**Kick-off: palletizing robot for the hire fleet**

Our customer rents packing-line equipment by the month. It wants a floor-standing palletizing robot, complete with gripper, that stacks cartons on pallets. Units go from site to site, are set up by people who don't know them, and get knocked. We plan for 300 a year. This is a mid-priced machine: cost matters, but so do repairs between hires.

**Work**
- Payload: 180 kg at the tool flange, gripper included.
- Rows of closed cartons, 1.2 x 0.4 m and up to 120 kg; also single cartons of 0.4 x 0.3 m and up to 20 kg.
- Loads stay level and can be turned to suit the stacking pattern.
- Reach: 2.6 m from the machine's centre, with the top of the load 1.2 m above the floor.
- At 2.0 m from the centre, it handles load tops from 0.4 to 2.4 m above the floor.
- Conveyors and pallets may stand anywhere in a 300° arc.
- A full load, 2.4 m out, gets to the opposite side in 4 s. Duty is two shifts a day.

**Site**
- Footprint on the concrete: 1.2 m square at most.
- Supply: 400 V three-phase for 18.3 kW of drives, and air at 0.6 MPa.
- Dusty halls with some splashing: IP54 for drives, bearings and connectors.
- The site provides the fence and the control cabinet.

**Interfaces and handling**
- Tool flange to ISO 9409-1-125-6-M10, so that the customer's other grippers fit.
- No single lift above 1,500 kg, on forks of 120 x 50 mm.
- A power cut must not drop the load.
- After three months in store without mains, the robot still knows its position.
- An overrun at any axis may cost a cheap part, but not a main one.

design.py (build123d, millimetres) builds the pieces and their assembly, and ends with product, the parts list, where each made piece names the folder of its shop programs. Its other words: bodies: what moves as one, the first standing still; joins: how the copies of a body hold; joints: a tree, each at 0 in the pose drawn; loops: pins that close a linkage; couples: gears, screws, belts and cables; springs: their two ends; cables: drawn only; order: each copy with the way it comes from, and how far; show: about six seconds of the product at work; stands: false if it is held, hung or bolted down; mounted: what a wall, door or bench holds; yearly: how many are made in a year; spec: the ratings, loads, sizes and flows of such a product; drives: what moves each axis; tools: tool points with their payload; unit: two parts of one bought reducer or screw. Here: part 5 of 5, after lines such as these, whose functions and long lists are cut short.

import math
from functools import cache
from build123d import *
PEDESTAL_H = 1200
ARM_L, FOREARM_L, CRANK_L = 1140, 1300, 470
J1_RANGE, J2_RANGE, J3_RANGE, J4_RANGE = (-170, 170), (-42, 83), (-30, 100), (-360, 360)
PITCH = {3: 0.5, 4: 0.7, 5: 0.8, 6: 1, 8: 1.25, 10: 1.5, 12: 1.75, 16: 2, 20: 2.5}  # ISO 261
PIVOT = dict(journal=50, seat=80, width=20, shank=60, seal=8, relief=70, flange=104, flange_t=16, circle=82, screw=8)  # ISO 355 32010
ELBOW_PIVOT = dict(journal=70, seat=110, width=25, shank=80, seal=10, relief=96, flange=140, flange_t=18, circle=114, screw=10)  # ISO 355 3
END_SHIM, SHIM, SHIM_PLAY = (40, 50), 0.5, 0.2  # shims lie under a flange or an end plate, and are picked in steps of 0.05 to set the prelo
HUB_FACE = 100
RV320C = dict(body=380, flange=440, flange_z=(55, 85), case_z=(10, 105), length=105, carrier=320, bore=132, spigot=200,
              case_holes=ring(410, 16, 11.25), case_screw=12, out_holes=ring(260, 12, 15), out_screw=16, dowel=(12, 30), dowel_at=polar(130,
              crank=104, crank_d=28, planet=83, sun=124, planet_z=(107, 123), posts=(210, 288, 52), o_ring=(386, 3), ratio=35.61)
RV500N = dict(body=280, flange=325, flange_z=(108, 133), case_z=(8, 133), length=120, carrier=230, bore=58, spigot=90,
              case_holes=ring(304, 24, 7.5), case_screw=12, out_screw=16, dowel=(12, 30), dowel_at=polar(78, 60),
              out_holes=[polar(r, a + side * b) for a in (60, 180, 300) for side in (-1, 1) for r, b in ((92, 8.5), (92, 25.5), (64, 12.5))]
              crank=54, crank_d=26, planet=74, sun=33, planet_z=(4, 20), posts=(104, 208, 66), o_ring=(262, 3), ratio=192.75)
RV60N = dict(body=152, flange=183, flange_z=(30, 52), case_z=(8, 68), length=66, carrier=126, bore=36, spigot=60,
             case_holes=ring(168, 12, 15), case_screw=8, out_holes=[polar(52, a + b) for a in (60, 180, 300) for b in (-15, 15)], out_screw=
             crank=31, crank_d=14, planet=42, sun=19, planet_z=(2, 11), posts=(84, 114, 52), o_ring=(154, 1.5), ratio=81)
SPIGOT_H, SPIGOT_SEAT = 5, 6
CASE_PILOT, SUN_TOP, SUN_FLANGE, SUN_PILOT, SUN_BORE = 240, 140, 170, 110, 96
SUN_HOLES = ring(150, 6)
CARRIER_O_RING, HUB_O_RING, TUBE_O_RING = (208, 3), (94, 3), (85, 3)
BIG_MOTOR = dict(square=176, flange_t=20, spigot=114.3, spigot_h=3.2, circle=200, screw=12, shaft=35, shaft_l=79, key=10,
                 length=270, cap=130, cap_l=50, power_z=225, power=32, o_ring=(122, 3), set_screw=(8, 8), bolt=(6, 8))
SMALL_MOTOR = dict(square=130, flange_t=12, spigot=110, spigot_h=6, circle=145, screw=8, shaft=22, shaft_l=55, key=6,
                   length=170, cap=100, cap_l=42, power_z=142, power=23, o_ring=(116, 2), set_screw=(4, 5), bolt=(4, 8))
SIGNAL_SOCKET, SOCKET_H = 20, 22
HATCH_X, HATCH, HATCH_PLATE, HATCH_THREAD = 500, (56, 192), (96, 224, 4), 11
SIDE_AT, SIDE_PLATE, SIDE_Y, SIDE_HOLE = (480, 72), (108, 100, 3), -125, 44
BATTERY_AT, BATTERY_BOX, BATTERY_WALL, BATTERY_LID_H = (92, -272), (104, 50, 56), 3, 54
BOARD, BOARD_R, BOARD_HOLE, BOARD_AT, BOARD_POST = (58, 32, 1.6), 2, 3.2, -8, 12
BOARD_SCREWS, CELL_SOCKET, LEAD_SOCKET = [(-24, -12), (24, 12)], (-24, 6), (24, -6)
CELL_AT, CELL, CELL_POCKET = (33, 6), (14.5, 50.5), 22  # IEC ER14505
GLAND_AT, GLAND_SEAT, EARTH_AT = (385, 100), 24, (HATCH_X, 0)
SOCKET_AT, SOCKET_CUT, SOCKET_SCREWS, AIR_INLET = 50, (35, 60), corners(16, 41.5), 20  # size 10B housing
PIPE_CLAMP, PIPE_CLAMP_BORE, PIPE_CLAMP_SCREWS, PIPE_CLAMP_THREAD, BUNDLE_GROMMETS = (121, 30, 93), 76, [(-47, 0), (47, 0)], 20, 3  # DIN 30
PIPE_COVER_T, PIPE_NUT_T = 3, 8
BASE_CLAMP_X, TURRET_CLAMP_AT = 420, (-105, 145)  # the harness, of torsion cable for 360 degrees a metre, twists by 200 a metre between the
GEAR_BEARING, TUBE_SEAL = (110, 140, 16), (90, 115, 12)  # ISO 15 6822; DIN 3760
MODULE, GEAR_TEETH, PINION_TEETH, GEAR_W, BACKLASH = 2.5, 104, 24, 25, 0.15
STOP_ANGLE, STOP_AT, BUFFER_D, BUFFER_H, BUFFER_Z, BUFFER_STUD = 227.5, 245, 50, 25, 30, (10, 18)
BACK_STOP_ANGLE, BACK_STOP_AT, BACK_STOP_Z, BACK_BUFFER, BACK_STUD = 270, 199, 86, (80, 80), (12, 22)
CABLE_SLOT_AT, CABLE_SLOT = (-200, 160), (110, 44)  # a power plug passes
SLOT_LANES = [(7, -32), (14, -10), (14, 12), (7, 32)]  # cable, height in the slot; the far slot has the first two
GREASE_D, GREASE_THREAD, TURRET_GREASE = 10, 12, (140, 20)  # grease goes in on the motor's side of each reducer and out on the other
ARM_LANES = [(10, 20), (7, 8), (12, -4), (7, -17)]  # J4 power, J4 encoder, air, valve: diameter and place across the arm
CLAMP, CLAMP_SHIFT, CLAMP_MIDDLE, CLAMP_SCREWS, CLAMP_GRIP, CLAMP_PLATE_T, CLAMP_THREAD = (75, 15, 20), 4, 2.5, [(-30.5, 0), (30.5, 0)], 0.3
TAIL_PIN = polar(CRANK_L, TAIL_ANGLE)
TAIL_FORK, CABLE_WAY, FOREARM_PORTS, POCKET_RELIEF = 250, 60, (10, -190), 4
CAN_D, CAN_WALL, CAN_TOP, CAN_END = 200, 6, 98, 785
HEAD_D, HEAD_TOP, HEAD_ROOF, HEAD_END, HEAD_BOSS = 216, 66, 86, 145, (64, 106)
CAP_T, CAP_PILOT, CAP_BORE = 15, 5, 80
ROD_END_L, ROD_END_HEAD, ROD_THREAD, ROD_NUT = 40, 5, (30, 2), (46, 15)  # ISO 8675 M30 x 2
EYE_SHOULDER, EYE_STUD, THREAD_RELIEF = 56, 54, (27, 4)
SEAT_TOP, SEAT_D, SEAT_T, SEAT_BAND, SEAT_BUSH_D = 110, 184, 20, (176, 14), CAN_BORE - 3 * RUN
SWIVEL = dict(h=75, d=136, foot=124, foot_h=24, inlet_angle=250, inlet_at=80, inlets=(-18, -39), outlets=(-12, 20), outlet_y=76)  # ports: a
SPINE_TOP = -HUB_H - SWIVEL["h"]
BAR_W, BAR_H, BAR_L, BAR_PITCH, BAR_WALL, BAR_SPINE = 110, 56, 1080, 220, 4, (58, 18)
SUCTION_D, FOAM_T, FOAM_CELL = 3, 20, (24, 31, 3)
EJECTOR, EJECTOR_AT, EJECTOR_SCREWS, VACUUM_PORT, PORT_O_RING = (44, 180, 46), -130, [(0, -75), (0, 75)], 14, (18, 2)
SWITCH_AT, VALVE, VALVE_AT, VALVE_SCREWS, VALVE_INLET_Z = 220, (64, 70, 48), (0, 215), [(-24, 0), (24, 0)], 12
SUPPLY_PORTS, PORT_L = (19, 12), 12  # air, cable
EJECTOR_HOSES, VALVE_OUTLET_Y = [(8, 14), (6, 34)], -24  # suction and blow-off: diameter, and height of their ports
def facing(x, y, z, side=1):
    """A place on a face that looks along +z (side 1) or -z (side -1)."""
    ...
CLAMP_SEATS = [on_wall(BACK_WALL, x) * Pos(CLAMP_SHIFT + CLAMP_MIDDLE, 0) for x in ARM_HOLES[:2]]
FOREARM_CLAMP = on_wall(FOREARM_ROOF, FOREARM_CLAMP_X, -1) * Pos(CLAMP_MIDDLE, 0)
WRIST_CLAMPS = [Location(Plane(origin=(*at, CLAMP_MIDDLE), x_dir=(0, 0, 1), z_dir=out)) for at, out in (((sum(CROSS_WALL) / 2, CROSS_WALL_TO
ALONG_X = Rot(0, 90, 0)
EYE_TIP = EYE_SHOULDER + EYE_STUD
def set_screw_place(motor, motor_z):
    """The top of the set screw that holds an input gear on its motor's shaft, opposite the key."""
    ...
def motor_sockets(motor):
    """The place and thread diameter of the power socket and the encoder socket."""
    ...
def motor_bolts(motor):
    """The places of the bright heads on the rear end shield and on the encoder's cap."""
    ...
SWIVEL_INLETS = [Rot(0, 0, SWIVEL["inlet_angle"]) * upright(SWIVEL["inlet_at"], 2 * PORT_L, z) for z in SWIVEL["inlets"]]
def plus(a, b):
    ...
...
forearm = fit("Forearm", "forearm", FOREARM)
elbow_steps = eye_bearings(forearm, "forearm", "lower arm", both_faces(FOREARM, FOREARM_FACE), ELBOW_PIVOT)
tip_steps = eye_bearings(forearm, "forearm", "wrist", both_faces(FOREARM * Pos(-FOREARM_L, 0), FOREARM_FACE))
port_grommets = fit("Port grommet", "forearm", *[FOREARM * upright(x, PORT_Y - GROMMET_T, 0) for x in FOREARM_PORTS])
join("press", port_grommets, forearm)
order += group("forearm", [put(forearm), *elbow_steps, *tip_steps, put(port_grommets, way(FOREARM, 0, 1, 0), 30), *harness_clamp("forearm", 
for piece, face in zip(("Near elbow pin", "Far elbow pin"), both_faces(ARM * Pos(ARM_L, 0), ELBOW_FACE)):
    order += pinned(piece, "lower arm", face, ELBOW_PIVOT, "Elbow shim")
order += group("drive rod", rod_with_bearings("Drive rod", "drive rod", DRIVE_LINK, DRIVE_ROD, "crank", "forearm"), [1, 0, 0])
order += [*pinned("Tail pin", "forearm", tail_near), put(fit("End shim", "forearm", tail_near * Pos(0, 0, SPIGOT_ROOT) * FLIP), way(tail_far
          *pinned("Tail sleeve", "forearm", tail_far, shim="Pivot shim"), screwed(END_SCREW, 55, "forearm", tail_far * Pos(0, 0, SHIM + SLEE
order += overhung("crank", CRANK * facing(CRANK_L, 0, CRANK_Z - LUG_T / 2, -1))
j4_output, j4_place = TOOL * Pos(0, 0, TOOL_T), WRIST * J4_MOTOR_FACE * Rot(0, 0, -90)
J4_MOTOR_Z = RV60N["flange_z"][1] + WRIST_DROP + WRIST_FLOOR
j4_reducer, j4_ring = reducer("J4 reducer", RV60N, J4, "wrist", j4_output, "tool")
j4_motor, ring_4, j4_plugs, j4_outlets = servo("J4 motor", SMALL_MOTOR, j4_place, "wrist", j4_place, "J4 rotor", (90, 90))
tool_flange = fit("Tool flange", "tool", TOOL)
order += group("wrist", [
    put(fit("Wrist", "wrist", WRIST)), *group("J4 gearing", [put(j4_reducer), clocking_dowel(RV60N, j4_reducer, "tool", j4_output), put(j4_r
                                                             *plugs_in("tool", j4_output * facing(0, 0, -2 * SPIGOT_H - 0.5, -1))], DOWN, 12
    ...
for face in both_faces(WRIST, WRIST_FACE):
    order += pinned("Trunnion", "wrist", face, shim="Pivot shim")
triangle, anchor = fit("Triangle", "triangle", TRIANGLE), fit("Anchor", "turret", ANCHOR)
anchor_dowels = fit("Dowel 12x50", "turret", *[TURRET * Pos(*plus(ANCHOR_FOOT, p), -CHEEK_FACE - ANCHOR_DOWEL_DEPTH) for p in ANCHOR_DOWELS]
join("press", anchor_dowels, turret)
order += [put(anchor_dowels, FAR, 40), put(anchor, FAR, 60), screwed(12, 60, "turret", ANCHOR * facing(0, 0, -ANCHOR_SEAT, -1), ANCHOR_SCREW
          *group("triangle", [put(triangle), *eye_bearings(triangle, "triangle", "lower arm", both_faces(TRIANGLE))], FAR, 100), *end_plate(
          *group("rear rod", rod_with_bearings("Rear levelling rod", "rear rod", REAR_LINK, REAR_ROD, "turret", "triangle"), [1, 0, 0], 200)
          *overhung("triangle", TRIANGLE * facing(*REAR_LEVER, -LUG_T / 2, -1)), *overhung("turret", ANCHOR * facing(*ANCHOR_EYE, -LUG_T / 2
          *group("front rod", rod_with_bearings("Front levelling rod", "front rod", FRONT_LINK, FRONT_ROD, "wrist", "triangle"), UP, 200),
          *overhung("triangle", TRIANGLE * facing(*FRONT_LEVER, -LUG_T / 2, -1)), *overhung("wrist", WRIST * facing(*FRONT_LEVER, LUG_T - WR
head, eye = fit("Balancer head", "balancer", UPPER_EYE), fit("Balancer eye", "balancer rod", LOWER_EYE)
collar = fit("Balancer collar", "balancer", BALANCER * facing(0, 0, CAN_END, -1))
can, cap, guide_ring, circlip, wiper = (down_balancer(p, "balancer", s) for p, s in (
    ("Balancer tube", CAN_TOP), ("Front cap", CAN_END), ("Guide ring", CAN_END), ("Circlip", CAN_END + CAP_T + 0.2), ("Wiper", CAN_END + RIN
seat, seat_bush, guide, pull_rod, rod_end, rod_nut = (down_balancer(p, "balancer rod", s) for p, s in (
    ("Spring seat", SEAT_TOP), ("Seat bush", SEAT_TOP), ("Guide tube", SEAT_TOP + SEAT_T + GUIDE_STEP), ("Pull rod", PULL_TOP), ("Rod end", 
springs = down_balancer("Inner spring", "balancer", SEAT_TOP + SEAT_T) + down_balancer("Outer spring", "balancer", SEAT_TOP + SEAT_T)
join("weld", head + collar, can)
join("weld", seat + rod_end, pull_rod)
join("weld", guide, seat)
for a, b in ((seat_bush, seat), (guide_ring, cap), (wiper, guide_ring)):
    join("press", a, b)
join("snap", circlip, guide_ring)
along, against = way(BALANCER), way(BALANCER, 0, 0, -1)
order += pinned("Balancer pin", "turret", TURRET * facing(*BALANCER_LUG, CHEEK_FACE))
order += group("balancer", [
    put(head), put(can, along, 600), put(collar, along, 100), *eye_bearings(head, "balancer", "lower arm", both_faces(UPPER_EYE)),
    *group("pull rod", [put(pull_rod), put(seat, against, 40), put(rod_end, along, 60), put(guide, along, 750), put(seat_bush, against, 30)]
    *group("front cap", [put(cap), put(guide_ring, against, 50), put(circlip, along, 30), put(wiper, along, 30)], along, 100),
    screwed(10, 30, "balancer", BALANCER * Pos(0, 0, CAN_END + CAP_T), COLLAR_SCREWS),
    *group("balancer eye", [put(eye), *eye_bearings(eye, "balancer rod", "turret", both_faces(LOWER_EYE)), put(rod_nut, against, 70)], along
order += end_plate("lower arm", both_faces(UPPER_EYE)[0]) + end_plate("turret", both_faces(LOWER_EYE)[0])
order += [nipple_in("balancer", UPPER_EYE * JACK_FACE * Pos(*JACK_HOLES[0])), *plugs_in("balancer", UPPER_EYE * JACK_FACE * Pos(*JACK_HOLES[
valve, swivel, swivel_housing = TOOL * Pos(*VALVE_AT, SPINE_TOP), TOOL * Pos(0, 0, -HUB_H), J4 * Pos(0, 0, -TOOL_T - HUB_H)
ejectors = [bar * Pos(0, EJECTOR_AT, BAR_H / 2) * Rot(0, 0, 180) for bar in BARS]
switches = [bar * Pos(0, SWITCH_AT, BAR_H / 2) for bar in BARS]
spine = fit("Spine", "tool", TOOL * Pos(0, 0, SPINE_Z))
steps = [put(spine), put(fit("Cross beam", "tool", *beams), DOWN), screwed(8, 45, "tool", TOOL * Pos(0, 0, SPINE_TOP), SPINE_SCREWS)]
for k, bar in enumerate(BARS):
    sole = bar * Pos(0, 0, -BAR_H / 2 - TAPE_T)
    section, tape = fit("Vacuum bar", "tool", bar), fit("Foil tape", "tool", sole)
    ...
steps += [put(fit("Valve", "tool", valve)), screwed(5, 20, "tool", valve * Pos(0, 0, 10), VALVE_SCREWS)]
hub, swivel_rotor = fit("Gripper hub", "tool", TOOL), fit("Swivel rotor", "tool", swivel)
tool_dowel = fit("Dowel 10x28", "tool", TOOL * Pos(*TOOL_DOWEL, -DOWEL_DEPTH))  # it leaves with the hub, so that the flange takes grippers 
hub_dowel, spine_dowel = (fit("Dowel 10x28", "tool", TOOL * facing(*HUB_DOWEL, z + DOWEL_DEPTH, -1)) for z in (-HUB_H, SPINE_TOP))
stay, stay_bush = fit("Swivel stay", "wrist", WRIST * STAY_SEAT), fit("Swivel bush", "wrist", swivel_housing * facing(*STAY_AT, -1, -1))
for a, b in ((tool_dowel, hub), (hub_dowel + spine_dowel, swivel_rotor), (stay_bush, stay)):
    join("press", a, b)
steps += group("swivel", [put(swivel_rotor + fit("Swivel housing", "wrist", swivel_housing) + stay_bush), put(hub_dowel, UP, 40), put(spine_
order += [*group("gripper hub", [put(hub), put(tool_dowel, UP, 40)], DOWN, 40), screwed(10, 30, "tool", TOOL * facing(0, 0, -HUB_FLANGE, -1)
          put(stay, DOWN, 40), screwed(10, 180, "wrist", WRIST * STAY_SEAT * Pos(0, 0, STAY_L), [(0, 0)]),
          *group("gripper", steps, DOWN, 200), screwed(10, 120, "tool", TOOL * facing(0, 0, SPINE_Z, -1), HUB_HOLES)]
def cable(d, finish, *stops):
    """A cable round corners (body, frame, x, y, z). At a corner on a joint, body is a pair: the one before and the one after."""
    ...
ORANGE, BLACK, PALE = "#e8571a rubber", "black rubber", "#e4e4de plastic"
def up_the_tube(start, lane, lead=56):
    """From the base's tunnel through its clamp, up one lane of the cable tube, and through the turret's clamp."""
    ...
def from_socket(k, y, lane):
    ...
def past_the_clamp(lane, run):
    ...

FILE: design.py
def to_plug(body, outlet, reach):
    return [(body, outlet, 0, 0, reach), (body, outlet, 0, 0, 0)]


def through_slot(lane, side, slot):
    x, y = plus(CABLE_SLOT_AT, (0, SLOT_LANES[slot][1]))
    return [past_the_clamp(lane, TURRET_CLAMP_AT[0] - x), ("turret", TURRET, x, y, side * 130), ("turret", TURRET, x, y, side * 300)]


def under_clamp(body, seat, lane, *runs):
    """Points in line with a lane of a harness clamp."""
    d, z = ARM_LANES[lane]
    return [(body, seat, z - CLAMP_MIDDLE, run, (d - CLAMP_GRIP) / 2) for run in runs]


def up_the_arm(lane, *over_the_elbow, sag=()):
    """Across the axes of shoulder, elbow and wrist, so that the length hardly changes, and clamped in each link."""
    z = ARM_LANES[lane][1]
    return [past_the_clamp(6 + lane, 60), ("turret", TURRET, TURRET_CLAMP_AT[0] - 60, 315, z + 14), (("turret", "lower arm"), ARM, 0, 0, z + 14),
            *under_clamp("lower arm", ARM * CLAMP_SEATS[0], lane, -120, -10), *under_clamp("lower arm", ARM * CLAMP_SEATS[1], lane, 10, 50), (("lower arm", "forearm"), FOREARM, 0, 0, z),
            *[("forearm", FOREARM, x, y, z) for x, y in over_the_elbow], *under_clamp("forearm", FOREARM * FOREARM_CLAMP, lane, -110, -10, 10, 90),
            *[("forearm", FOREARM, x, y, z) for x, y in sag], (("forearm", "wrist"), WRIST, 0, 0, z)]


def to_j4_motor(lane, reach):
    return [*under_clamp("wrist", WRIST * WRIST_CLAMPS[0], lane, 40, 0, -36), *to_plug("wrist", j4_outlets[lane], reach)]


def to_swivel(lane):
    """Down the back of the wrist's cross wall, and slanting past the tool flange to the swivel's housing."""
    return [*under_clamp("wrist", WRIST * WRIST_CLAMPS[1], lane, -52, 0, 80, 118), *to_plug("wrist", swivel_housing * SWIVEL_INLETS[lane - 2], 70)]


INSIDE, SAG = [(-100, 140), (-330, 115)], [(-930, 0)]  # J4's cables lie slack on both sides of the forearm's clamp, for the open elbow and the raised forearm
LOOP = [(FOREARM_PORTS[0], 120), (FOREARM_PORTS[0], 333), (FOREARM_PORTS[1], 333), (FOREARM_PORTS[1], 130)]

# Rails, all fused in the cabinet, whose two-channel stop circuit takes the drives' torque off and drops the brake rail:
#   motor phases 400 V, 17 A rated and 43 A peak for J1 to J3, 6 A and 15 A for J4: one drive each, by the power connector and an orange cable (4 x 4 or 4 x 1.5 mm2)
#   brakes 24 V, 1 A each: the drive's brake output, by the signal connector and a screened pair in the same orange cable
#   encoders 5 V, 0.2 A each, with the motors' thermal protectors: the drive's feedback input, by the signal connector and a black cable
#   encoder backup 3.6 V, under 1 mA: the cell, the battery board's fuse and diodes, the signal connector, a pair in each encoder cable
#   valves, pressure switch and vacuum switches 24 V, 0.4 A: the I/O board, by the signal connector, the valve cable and the swivel's slip rings; without current the load stays gripped
#   earth: the power connector's PE contact, the lug in the base, and a core in each orange cable
#   air 0.6 MPa: the inlet, the pale hose, the swivel, the valves, and two hoses to the ejector on each bar; each of the 162 cells holds 44 N at -60 kPa, 7100 N in all.
#     Suction starts once the foam is pressed on the load. If the air fails, the pressure switch has the load set down, while the ejectors' non-return valves and the flaps of the open cells slow the vacuum's loss.
#     A puff through the thin hoses lets go
cables = [
    cable(14, ORANGE, *from_socket(0, -20, 0), *through_slot(0, 1, 2), ("turret", TURRET, -60, 85, 310), *to_plug("turret", j1_outlets[0], 200)),
    cable(7, BLACK, *from_socket(1, -20, 1), *through_slot(1, 1, 3), ("turret", TURRET, -40, 110, 340), ("turret", TURRET, 110, 160, 290), *to_plug("turret", j1_outlets[1], 45)),
    cable(14, ORANGE, *from_socket(0, -5, 2), *through_slot(2, 1, 1), ("turret", TURRET, -170, 90, 440), *to_plug("turret", shoulder_outlets[0][0], 190)),
    cable(7, BLACK, *from_socket(1, -10, 3), *through_slot(3, 1, 0), ("turret", TURRET, -180, 72, 440), *to_plug("turret", shoulder_outlets[0][1], 210)),
    cable(14, ORANGE, *from_socket(0, 22, 4), *through_slot(4, -1, 1), ("turret", TURRET, -190, 40, -410), ("turret", TURRET, -190, 150, -510), *to_plug("turret", shoulder_outlets[1][0], 90)),
    cable(7, BLACK, *from_socket(1, 10, 5), *through_slot(5, -1, 0), ("turret", TURRET, -165, 75, -390), ("turret", TURRET, -165, 100, -540), ("turret", TURRET, -175, 260, -625), *to_plug("turret", shoulder_outlets[1][1], 50)),
    cable(10, ORANGE, *from_socket(0, 9, 6), *up_the_arm(0, *INSIDE, sag=SAG), *to_j4_motor(0, 45)),
    cable(7, BLACK, *from_socket(1, 0, 7), *up_the_arm(1, *INSIDE, sag=SAG), *to_j4_motor(1, 55)),
    cable(12, PALE, *up_the_tube([("stand", air_inlet, 0, 0, -24), ("stand", air_inlet, 0, 0, -50)], 8, SIDE_AT[0] - BASE_CLAMP_X), *up_the_arm(2, *LOOP), *to_swivel(2)),
    cable(7, BLACK, *from_socket(1, 20, 9), *up_the_arm(3, *LOOP), *to_swivel(3)),
    *[cable(d, finish, ("tool", TOOL, x, SWIVEL["outlet_y"], SPINE_TOP + VALVE_INLET_Z), ("tool", valve, x, -VALVE[1] / 2 - PORT_L, VALVE_INLET_Z)) for x, d, finish in zip(SWIVEL["outlets"], (12, 7), (PALE, BLACK))],
    cable(12, PALE, ("stand", air_inlet, 0, 0, 22), ("stand", air_inlet, 0, 0, 130), ("stand", BASE, 500, -340, -150), ("stand", BASE, 480, -350, 6 - PEDESTAL_H + 30), ("stand", BASE, 900, -350, 6 - PEDESTAL_H)),
    cable(5, BLACK, ("stand", board, *LEAD_SOCKET, BOARD[2] + 6), ("stand", lead, 0, 0, -33), ("stand", lead, 0, 0, 150), ("stand", gland, 0, 0, 90), ("stand", gland, 0, 0, -16), ("stand", gland, 0, 0, -40), ("stand", BASE, HATCH_X + 24, -86, GLAND_AT[1]), ("stand", sockets[1], 12, -20, -65), ("stand", sockets[1], 12, -20, -22)),
    cable(2.5, "red rubber", ("stand", battery, CELL_AT[0], CELL_AT[1] - 5.5, BATTERY_WALL + CELL[1]), ("stand", battery, CELL_AT[0], CELL_AT[1] - 5.5, 80), ("stand", board, *CELL_SOCKET, 70), ("stand", board, *CELL_SOCKET, BOARD[2] + 6)),
    cable(6, "#9cb820 rubber", ("stand", earth, -18, 0, 3), ("stand", earth, -70, 0, 6), ("stand", sockets[0], 12, -12, -85), ("stand", sockets[0], 12, -12, -22)),
    *[cable(d, PALE, ("tool", valve, side * (VALVE[0] / 2 + PORT_L), VALVE_OUTLET_Y, z), ("tool", valve, side * 92, VALVE_OUTLET_Y, z), ("tool", ejector, 0, -210, z), ("tool", ejector, 0, -EJECTOR[1] / 2 - PORT_L, z))
      for side, ejector in zip((-1, 1), ejectors) for d, z in EJECTOR_HOSES],
    *[cable(4, BLACK, ("tool", switch, 0, 0, 48), ("tool", switch, 0, 0, 88), ("tool", valve, side * 60, 20, 38), ("tool", valve, side * VALVE[0] / 2, 20, 38)) for side, switch in zip((-1, 1), switches)],
]

# ---------------------------------------------------------------- The product

WHITE, SOOT = "#d9dadc paint", "#141416 paint"
IRON, MILD, ALLOY, C45, ALU = "ductile iron", "mild steel S235", "alloy steel 42CrMo4", "steel C45", "aluminium 6061-T6"
MADE = [
    (MILD, SOOT, "Leg", "Rail", "Top plate", "Foot", "Gusset"),
    ("structural steel S355", SOOT, "Fork bar", "Fork pocket"),
    (MILD, "steel", "Pad"),
    (IRON, WHITE, "Base", "Turret", "Motor plate", "Lower arm", "Crank", "Drive rod", "Forearm", "Triangle", "Anchor", "Front levelling rod", "Rear levelling rod", "Wrist", "Balancer eye"),
    (ALLOY, WHITE, "Trunnion", "Tail pin", "Tail sleeve", "Rod pin", "Near elbow pin", "Far elbow pin", "Balancer pin"),
    (C45, WHITE, "End plate"),
    ("structural steel S355", WHITE, "Stop pin"),
    ("stainless steel 304", "steel", "Pivot shim", "Elbow shim", "Rating plate"),
    ("PET", "clear", "Valve foil", "Foil tape"),
    (C45, "blackened steel", "Pinion washer"),
    (C45, "nickel", "Tool flange"),
    ("case-hardening steel 16MnCr5", "steel", "Centre gear", "Pinion"),
    ("cast steel", WHITE, "Balancer head", "Balancer collar"),
    ("structural steel S355", WHITE, "Balancer tube", "Front cap"),
    ("structural steel S355", "chrome", "Pull rod"),
    ("structural steel S355", "steel", "Guide tube", "Spring seat", "Rod end", "Cable tube", "Tube flange"),
    ("phosphor bronze", "bronze", "Seat bush", "Guide ring"),
    ("spring steel", "blackened steel", "Inner spring", "Outer spring"),
    (MILD, "#7c7e78 paint", "Connector plate", "Side plate"),
    ("rubber NBR", "#ddd24e rubber", "Elbow buffer"),
    ("rubber NBR", "black rubber", "Cap gasket"),
    ("ABS", "#5c6368 plastic", "Battery box"),
    ("ABS", "#dcdcd8 plastic", "Battery lid"),
    ("FR4", "green", "Battery board"),
    (ALU, "aluminium", "Gripper hub", "Cross beam"),
    (ALU, "#3a3b3e paint", "Spine"),
    (ALU, "#d0202f paint", "End cap"),
    ("aluminium 6063-T6", "aluminium", "Vacuum bar"),
    ("foam", "black rubber", "Foam", "Hatch gasket"),
    ("rubber NBR", "black rubber", "Near grommet", "Far grommet", "Port grommet", "Bundle grommet"),
    ("acetal (POM)", "black plastic", "Harness clamp", "Tube liner"),
    (MILD, "zinc steel", "Buffer plate", "Clamp plate", "Swivel stay"),
]

pieces = {name: {"folder": name.lower().replace(" ", "_"), "material": material, "finish": finish} for material, finish, *names in MADE for name in names}


def thread(male, d, place, length, pitch=None):
    """A thread that runs from a place into its -z."""
    return {"male": male, "d": d, "pitch": pitch or PITCH[d], "from": spot(place), "to": spot(place, 0, 0, -length)}


def buy(piece, name, grams, finish="steel", material="steel", threads=()):
    pieces[piece] = {"bought": name, "grams": grams, "finish": finish, "material": material, **({"threads": list(threads)} if threads else {})}


def buy_reducer(piece, rv, name, grams):
    for part, weight in zip(("case", "carrier", "front disc", "rear disc", "crankshaft", "main bearing"), grams):
        holes = [thread(False, rv["out_screw"], facing(*p, 0, -1), 2 * rv["out_screw"]) for p in rv["out_holes"]] if part == "carrier" and rv is not RV500N else []
        if holes and rv is RV60N:
            holes.append(thread(False, GREASE_D, facing(0, 0, -SPIGOT_H, -1), SPIGOT_H + 1))
        buy(f"{piece} {part}", name, weight, "#6f7072 steel" if part == "case" else "steel", threads=holes)
    buy(f"{piece} seal", name, round(rv["carrier"] / 3), "black rubber", "rubber NBR")
    pieces[f"{piece} O-ring"] = {"bought": "ORING {}x{}".format(*rv["o_ring"]), "material": "rubber NBR"}


def buy_motor(piece, motor, name, grams):
    size, length = motor["bolt"]
    buy(f"{piece} housing", name, grams[0], "#17181c paint", "aluminium", [thread(True, d, place, 10, 1) for place, d in motor_sockets(motor)] + [thread(False, size, place, length) for place in motor_bolts(motor)])
    buy(f"{piece} bolt", name, size - 2, "zinc steel", threads=[thread(True, size, Pos(), length)])
    buy(f"{piece} stator", name, grams[1], "copper")
    buy(f"{piece} rotor", name, grams[2], threads=[thread(False, motor["screw"], facing(0, 0, -motor["shaft_l"], -1), 28)])
    buy(f"{piece} brake", name, grams[3], "blackened steel")
    buy(f"{piece} bearing", name, grams[4])
    buy(f"{piece} seal", name, round(motor["shaft"] / 4), "black rubber", "rubber NBR")
    buy(f"{piece} encoder", name, 120, "green plastic", "PBT-GF30")
    buy(f"{piece} plug", f"M{motor['power']} angled power plug, keyed, 630 V", 5 * motor["power"], "#26272a paint", "zinc", [thread(False, motor["power"], Pos(), 10, 1)])
    pieces[f"{piece} O-ring"] = {"bought": "ORING {}x{}".format(*motor["o_ring"]), "material": "rubber NBR"}


J1_UNIT, SHOULDER_UNIT, J4_UNIT = "RV-320C hollow cycloidal reducer 35.61:1", "RV-500N cycloidal reducer 192.75:1", "RV-60N cycloidal reducer 81:1"
buy_reducer("J1 reducer", RV320C, J1_UNIT, (28000, 29000, 6500, 6500, 1400, 2400))
buy_reducer("Shoulder reducer", RV500N, SHOULDER_UNIT, (20000, 22000, 4500, 4500, 1200, 1400))
buy_reducer("J4 reducer", RV60N, J4_UNIT, (3100, 3500, 700, 700, 190, 200))
buy("J1 reducer sun", J1_UNIT, 4000, threads=[thread(False, 8, Pos(*p, SUN_TOP), 14) for p in SUN_HOLES])
for piece, unit, grams, motor, z in (("Shoulder reducer", SHOULDER_UNIT, 1200, BIG_MOTOR, SHOULDER_MOTOR_Z), ("J4 reducer", J4_UNIT, 260, SMALL_MOTOR, J4_MOTOR_Z)):
    buy(f"{piece} input gear", unit, grams, threads=[thread(False, motor["set_screw"][0], set_screw_place(motor, z), motor["set_screw"][1])])
buy_motor("Main motor", BIG_MOTOR, "AC servo motor 400 V 5.5 kW, 35 N m rated and 88 peak, 3000 rpm at most, 176 mm flange, with shaft seal, 24 V brake of 72 N m, thermal protector and absolute encoder", (8500, 9500, 7000, 3000, 380))
buy_motor("J4 motor", SMALL_MOTOR, "AC servo motor 400 V 1.8 kW, 11.5 N m rated and 29 peak, 3000 rpm at most, 130 mm flange, with shaft seal, 24 V brake of 19 N m, thermal protector and absolute encoder", (3200, 3400, 2300, 1100, 130))
buy("Encoder plug", "M20 angled signal plug, keyed, 9 poles", 60, "#26272a paint", "zinc", [thread(False, SIGNAL_SOCKET, Pos(), 10, 1)])
for kind, number, grams, pivot in (("Pivot", 32010, (240, 130, 25), PIVOT), ("Elbow", 32014, (550, 300, 55), ELBOW_PIVOT)):
    for part, weight in zip(("cone", "cup"), grams):
        buy(f"{kind} bearing {part}", f"tapered roller bearing {number}", weight)
    buy(f"{kind} seal", "shaft seal DIN 3760 {shank}x{seat}x{seal}".format(**pivot), grams[2], "black rubber", "rubber NBR")
for part in ("inner", "outer"):
    buy(f"Gear bearing {part} ring", "ball bearing 6822 C3", 250)
buy("Cable tube seal", "shaft seal DIN 3760 {}x{}x{}".format(*TUBE_SEAL), 60, "black rubber", "rubber NBR")
buy("Grease nipple", "grease nipple DIN 71412 M10", 8, "zinc steel", threads=[thread(True, GREASE_D, Pos(), 7)])
buy("Shoulder buffer", "polyurethane buffer 50 x 25 with M10 stud", 80, "#ddd24e rubber", "TPU", [thread(True, BUFFER_STUD[0], Pos(), BUFFER_STUD[1])])
buy("Back buffer", "polyurethane buffer 80 x 80 with M12 stud, 95 Shore A", 580, "#ddd24e rubber", "TPU", [thread(True, BACK_STUD[0], Pos(), BACK_STUD[1])])
buy("Crank buffer", "polyurethane block buffer 100 x 45 x 60 on a steel plate, 95 Shore A", 460, "#ddd24e rubber", "TPU")
buy("Power connector", "heavy-duty connector 10B, 690 V 40 A, 12 poles and PE, keyed, with hood", 420, "#3b3c3e paint", "aluminium")
buy("Signal connector", "heavy-duty connector 10B, 24 V, 42 poles, keyed, with hood", 380, "#d6d6d2 paint", "aluminium")
buy("Air inlet", "bulkhead push-in fitting 12 mm, M20 x 1", 60, "black plastic", "brass", [thread(True, AIR_INLET, Pos(), 24, 1)])
buy("Inlet nut", "bulkhead lock nut M20 x 1", 10, "nickel", "brass", [thread(False, AIR_INLET, Pos(0, 0, 6), 6, 1)])
buy("Gland nut", "gland lock nut M12 x 1.5", 1, "black plastic", "PA6-GF30", [thread(False, 12, Pos(0, 0, 5), 5, 1.5)])
buy("End shim", "shim ring DIN 988 {}x{}x{}".format(*END_SHIM, SHIM), 2.7)
buy("Locating pin", "locating pin DIN 6321 B 16 x 22, round", 45)
buy("Diamond pin", "locating pin DIN 6321 C 16 x 22, relieved", 36)
buy("Pipe clamp half", "pipe clamp half DIN 3015-1 group 7, 76 mm", 90, "black plastic", "PA6")
buy("Pipe clamp cover", "cover plate DIN 3015-1 group 7", 80, "zinc steel")
buy("Pipe clamp nut plate", "base plate DIN 3015-1 group 7, tapped M6", 220, "zinc steel", threads=[thread(False, 6, Pos(*p, PIPE_NUT_T), PIPE_NUT_T) for p in PIPE_CLAMP_SCREWS])
buy("Stop sleeve", "polyurethane bush 44 x 55 x 40, 90 Shore A", 40, "black rubber", "TPU")
buy("Wiper", "rod wiper 60 x 70 x 7, steel-cased", 20, "black rubber", "rubber NBR")
buy("Rod nut", "thin nut ISO 8675 M30 x 2", 130, "zinc steel", threads=[thread(False, ROD_THREAD[0], Pos(0, 0, ROD_NUT[1]), ROD_NUT[1], ROD_THREAD[1])])
pieces["Rod end"]["threads"] = [thread(False, ROD_THREAD[0], Pos(0, 0, ROD_END_HEAD), ROD_END_HEAD + ROD_END_L, ROD_THREAD[1])]
pieces["Balancer eye"]["threads"] = [thread(True, ROD_THREAD[0], Pos(EYE_TIP, 0) * ALONG_X, EYE_STUD - THREAD_RELIEF[1], ROD_THREAD[1])]
SWIVEL_UNIT = "rotary union for robot wrists, one air way 12 mm 1 MPa and eight slip rings 24 V 2 A, with torque arm"
buy("Swivel rotor", SWIVEL_UNIT, 1300, "aluminium", "aluminium")
buy("Swivel housing", SWIVEL_UNIT, 950, "#55585e paint", "aluminium")
buy("Swivel bush", SWIVEL_UNIT, 3, "black rubber", "rubber NBR")
buy("Earth lug", "ring cable lug M6, 10 mm2", 6, "tin", "copper")
buy("Lock washer", "toothed lock washer DIN 6798 A 6.4", 0.36, "zinc steel")
buy("Backup cell", "lithium thionyl chloride primary cell ER14505 3.6 V 2.6 Ah with lead and plug", 19, "#6a3f9a plastic")
buy("Circlip", "circlip DIN 471 80 x 2.5", 27, "blackened steel", "spring steel")
pieces["Circlip"]["flexible"] = True
buy("Ejector", "multi-stage vacuum ejector with non-return valve, blow-off port and silencer, 0.6 MPa, 700 l/min", 480, "#3a3b3e plastic", "aluminium")
buy("Valve", "solenoid valve block 24 V 4 W: suction valve normally open, blow-off valve normally closed, supply pressure switch and sensor inputs", 520, "aluminium", "aluminium")
buy("Vacuum switch", "vacuum switch 24 V, M10 with thread seal", 45, "black plastic", "PBT-GF30", [thread(True, 10, Pos(), 8)])
pieces.update({f"{kind} O-ring": {"bought": "ORING {}x{}".format(*size), "material": "rubber NBR"} for kind, size in (("Carrier", CARRIER_O_RING), ("Hub", HUB_O_RING), ("Tube", TUBE_O_RING), ("Port", PORT_O_RING))})
# Reducer and pivot screws are of class 12.9; every screw on a moving link has thread locker, and the M10 plugs have thread sealant
pieces.update({name: {"bought": "ISO4026 " + name.split()[2]} for name in PLACES if name.startswith("Set screw")})
pieces.update({"End screw": {"bought": "ISO10642 M12x35", "finish": "zinc steel"}, "Tapping screw": {"bought": "TAPPING 2.9x9.5"}, "Cable gland": {"bought": "GLAND M12", "finish": "black plastic"},
               "Washer M20": {"bought": "ISO7089 M20", "finish": "blackened steel"}, "Washer M5": {"bought": "ISO7089 M5"}})
pieces.update({name: {"bought": "ISO4762 " + name.split()[1], "finish": "zinc steel" if name.endswith(("12x35", "12x40", "12x55", "8x20", "10x25")) else "blackened steel"} for name in PLACES if name.startswith("Screw")})
pieces.update({name: {"bought": "ISO2338 " + name.split()[1]} for name in PLACES if name.startswith("Dowel")})


def hinge(name, on, moves, place, **more):
    return {"name": name, "type": "hinge", "on": on, "moves": moves, "at": spot(place), "axis": way(place), **more}


def loop(first, second, place):
    return {"between": [first, second], "at": spot(place), "axis": way(place)}


def spring(copy):
    return {"copy": copy, "from": ["balancer", spot(BALANCER, 0, 0, CAN_END - CAP_PILOT)], "to": ["balancer rod", spot(BALANCER, 0, 0, SEAT_TOP + SEAT_T)]}


def move(seconds, j1, j2, j3, j4):
    return {"move": {"J1": j1, "J2": j2, "J3": j3, "J4": j4}, "seconds": seconds}


product = {
    "name": "Four-axis palletizing robot, 180 kg, with pedestal and vacuum gripper",
    "yearly": 300,
    "pieces": pieces,
    "bodies": BODIES,
    "joins": JOINS,
    "joints": [
        hinge("J1", "stand", "turret", SLEW * Pos(0, 0, RV320C["length"] / 2), range=J1_RANGE),
        hinge("J2", "turret", "lower arm", ARM * Pos(0, 0, HUB_FACE + RV500N["length"] / 2), range=J2_RANGE, after={"J3": 13}),
        hinge("J3", "turret", "crank", CRANK * Pos(0, 0, -HUB_FACE - RV500N["length"] / 2), range=J3_RANGE, after={"J2": 40}),
        hinge("J4", "wrist", "tool", J4 * Pos(0, 0, RV60N["length"] / 2), range=J4_RANGE),
        hinge("elbow", "lower arm", "forearm", FOREARM),
        hinge("crank pin", "crank", "drive rod", TURRET * Pos(*CRANK_PIN_AT)),
        hinge("triangle", "lower arm", "triangle", TRIANGLE),
        hinge("anchor pin", "turret", "rear rod", REAR_LINK * FLIP),
        hinge("wrist", "forearm", "wrist", WRIST),
        hinge("front pin", "triangle", "front rod", FRONT_LINK * Pos(FOREARM_L, 0)),
        hinge("balancer eye", "lower arm", "balancer", UPPER_EYE),
        {"name": "balancer stroke", "type": "slide", "on": "balancer", "moves": "balancer rod", "at": spot(BALANCER, 0, 0, CAN_END), "axis": along, "range": [HEAD_BOSS[1] - SEAT_TOP, 240]},
        hinge("J1 gear", "turret", "J1 gear", J1_GEAR * Pos(0, 0, SUN_TOP)),
        hinge("J1 rotor", "turret", "J1 rotor", J1_ROTOR),
        hinge("J2 rotor", "turret", "J2 rotor", ARM * Pos(0, 0, HUB_FACE + SHOULDER_MOTOR_Z)),
        hinge("J3 rotor", "turret", "J3 rotor", CRANK * Pos(0, 0, -HUB_FACE - SHOULDER_MOTOR_Z)),
        hinge("J4 rotor", "wrist", "J4 rotor", j4_place),
    ],
    "loops": [loop("drive rod", "forearm", FOREARM * Pos(*TAIL_PIN)), loop("rear rod", "triangle", REAR_LINK * Pos(ARM_L, 0)), loop("front rod", "wrist", FRONT_LINK), loop("balancer rod", "turret", LOWER_EYE)],
    "couples": [
        {"follows": "J1 gear", "drive": "J1", "ratio": -RV320C["ratio"], "between": ["J1 reducer sun-1", "J1 reducer carrier-1"], "unit": True},
        {"follows": "J1 rotor", "drive": "J1 gear", "ratio": -GEAR_TEETH / PINION_TEETH, "between": ["Pinion-1", "Centre gear-1"]},
        {"follows": "J2 rotor", "drive": "J2", "ratio": RV500N["ratio"], "between": ["Shoulder reducer input gear-1", "Shoulder reducer carrier-1"], "unit": True},
        {"follows": "J3 rotor", "drive": "J3", "ratio": RV500N["ratio"], "between": ["Shoulder reducer input gear-2", "Shoulder reducer carrier-2"], "unit": True},
        {"follows": "J4 rotor", "drive": "J4", "ratio": RV60N["ratio"], "between": ["J4 reducer input gear-1", "J4 reducer carrier-1"], "unit": True},
    ],
    "drives": [  # speeds at 3000 rpm, rated torques to 1500; the gearing passes 80% of the motor's torque, up to the reducer's rating
        {"joint": "J1", "by": ["Main motor stator-1", "Main motor rotor-1"], "rated": 3100, "peak": 7800, "speed": 115, "brake": True},
        {"joint": "J2", "by": ["Main motor stator-2", "Main motor rotor-2"], "rated": 4900, "peak": 12250, "speed": 93, "brake": True},
        {"joint": "J3", "by": ["Main motor stator-3", "Main motor rotor-3"], "rated": 4900, "peak": 12250, "speed": 93, "brake": True},
        {"joint": "J4", "by": ["J4 motor stator-1", "J4 motor rotor-1"], "rated": 600, "peak": 1500, "speed": 220, "brake": True},
    ],
    "tools": [{"on": "Tool flange-1", "at": spot(TOOL), "payload_kg": 180}],
    "springs": [spring(copy) for copy in springs],  # they are coiled in opposite hands, ground at their ends, shot-peened, and run in grease
    "cables": cables,
    "order": order,
    # The controller ramps J1 by the load and its reach, so that the reducer's mean torque stays at its rating: 1.5 rad/s2 with 180 kg at 2.4 m.
    # It limits J1's speed by them too: the robot carries 4 kJ at most, and a gripped load has 6 m/s2 sideways at most, which is 80 degrees a second at 2.4 m.
    # The gripper is rated at 1 kg for each cell that the load covers, up to the 149 kg that its own 31 leave of the payload; at friction 0.5 it then holds twice what those moves ask.
    "show": [move(1.7, -95, 22, 22, 79), move(0.9, -95, 34, 62, 79), move(1, -95, 22, 22, 79), move(3.5, 80, 30, 0, -101), move(1, 80, 52, 38, -101), move(0.8, 80, 30, 0, -101), move(1.5, 0, 0, 0, 0)],
    "stands": False,
    "mounted": feet,  # three M20 chemical anchors hold each foot, and a fence with interlocks keeps people out; both belong to the site
    "spec": {
        "grams": 1491000,  # an estimate: arm 1100 kg, pedestal 360, gripper 31
        "volts": 400, "watts": 18300,
        "ip": 54,  # of motors, gearing, pivots and connectors; the arms and the base are open hollows
        "mates": [["Tool flange-1", "PCD 125"]],
        "flows": [{"of": "air", "bar": 0.6, "in": spot(BARS[0], 0, 0, 2 - BAR_H / 2), "out": spot(BARS[0], 0, EJECTOR_AT, BAR_H / 2 - 1), "bore": SUCTION_D}],  # one of 162 suction holes, 0.6 bar below the room's pressure
    },
}
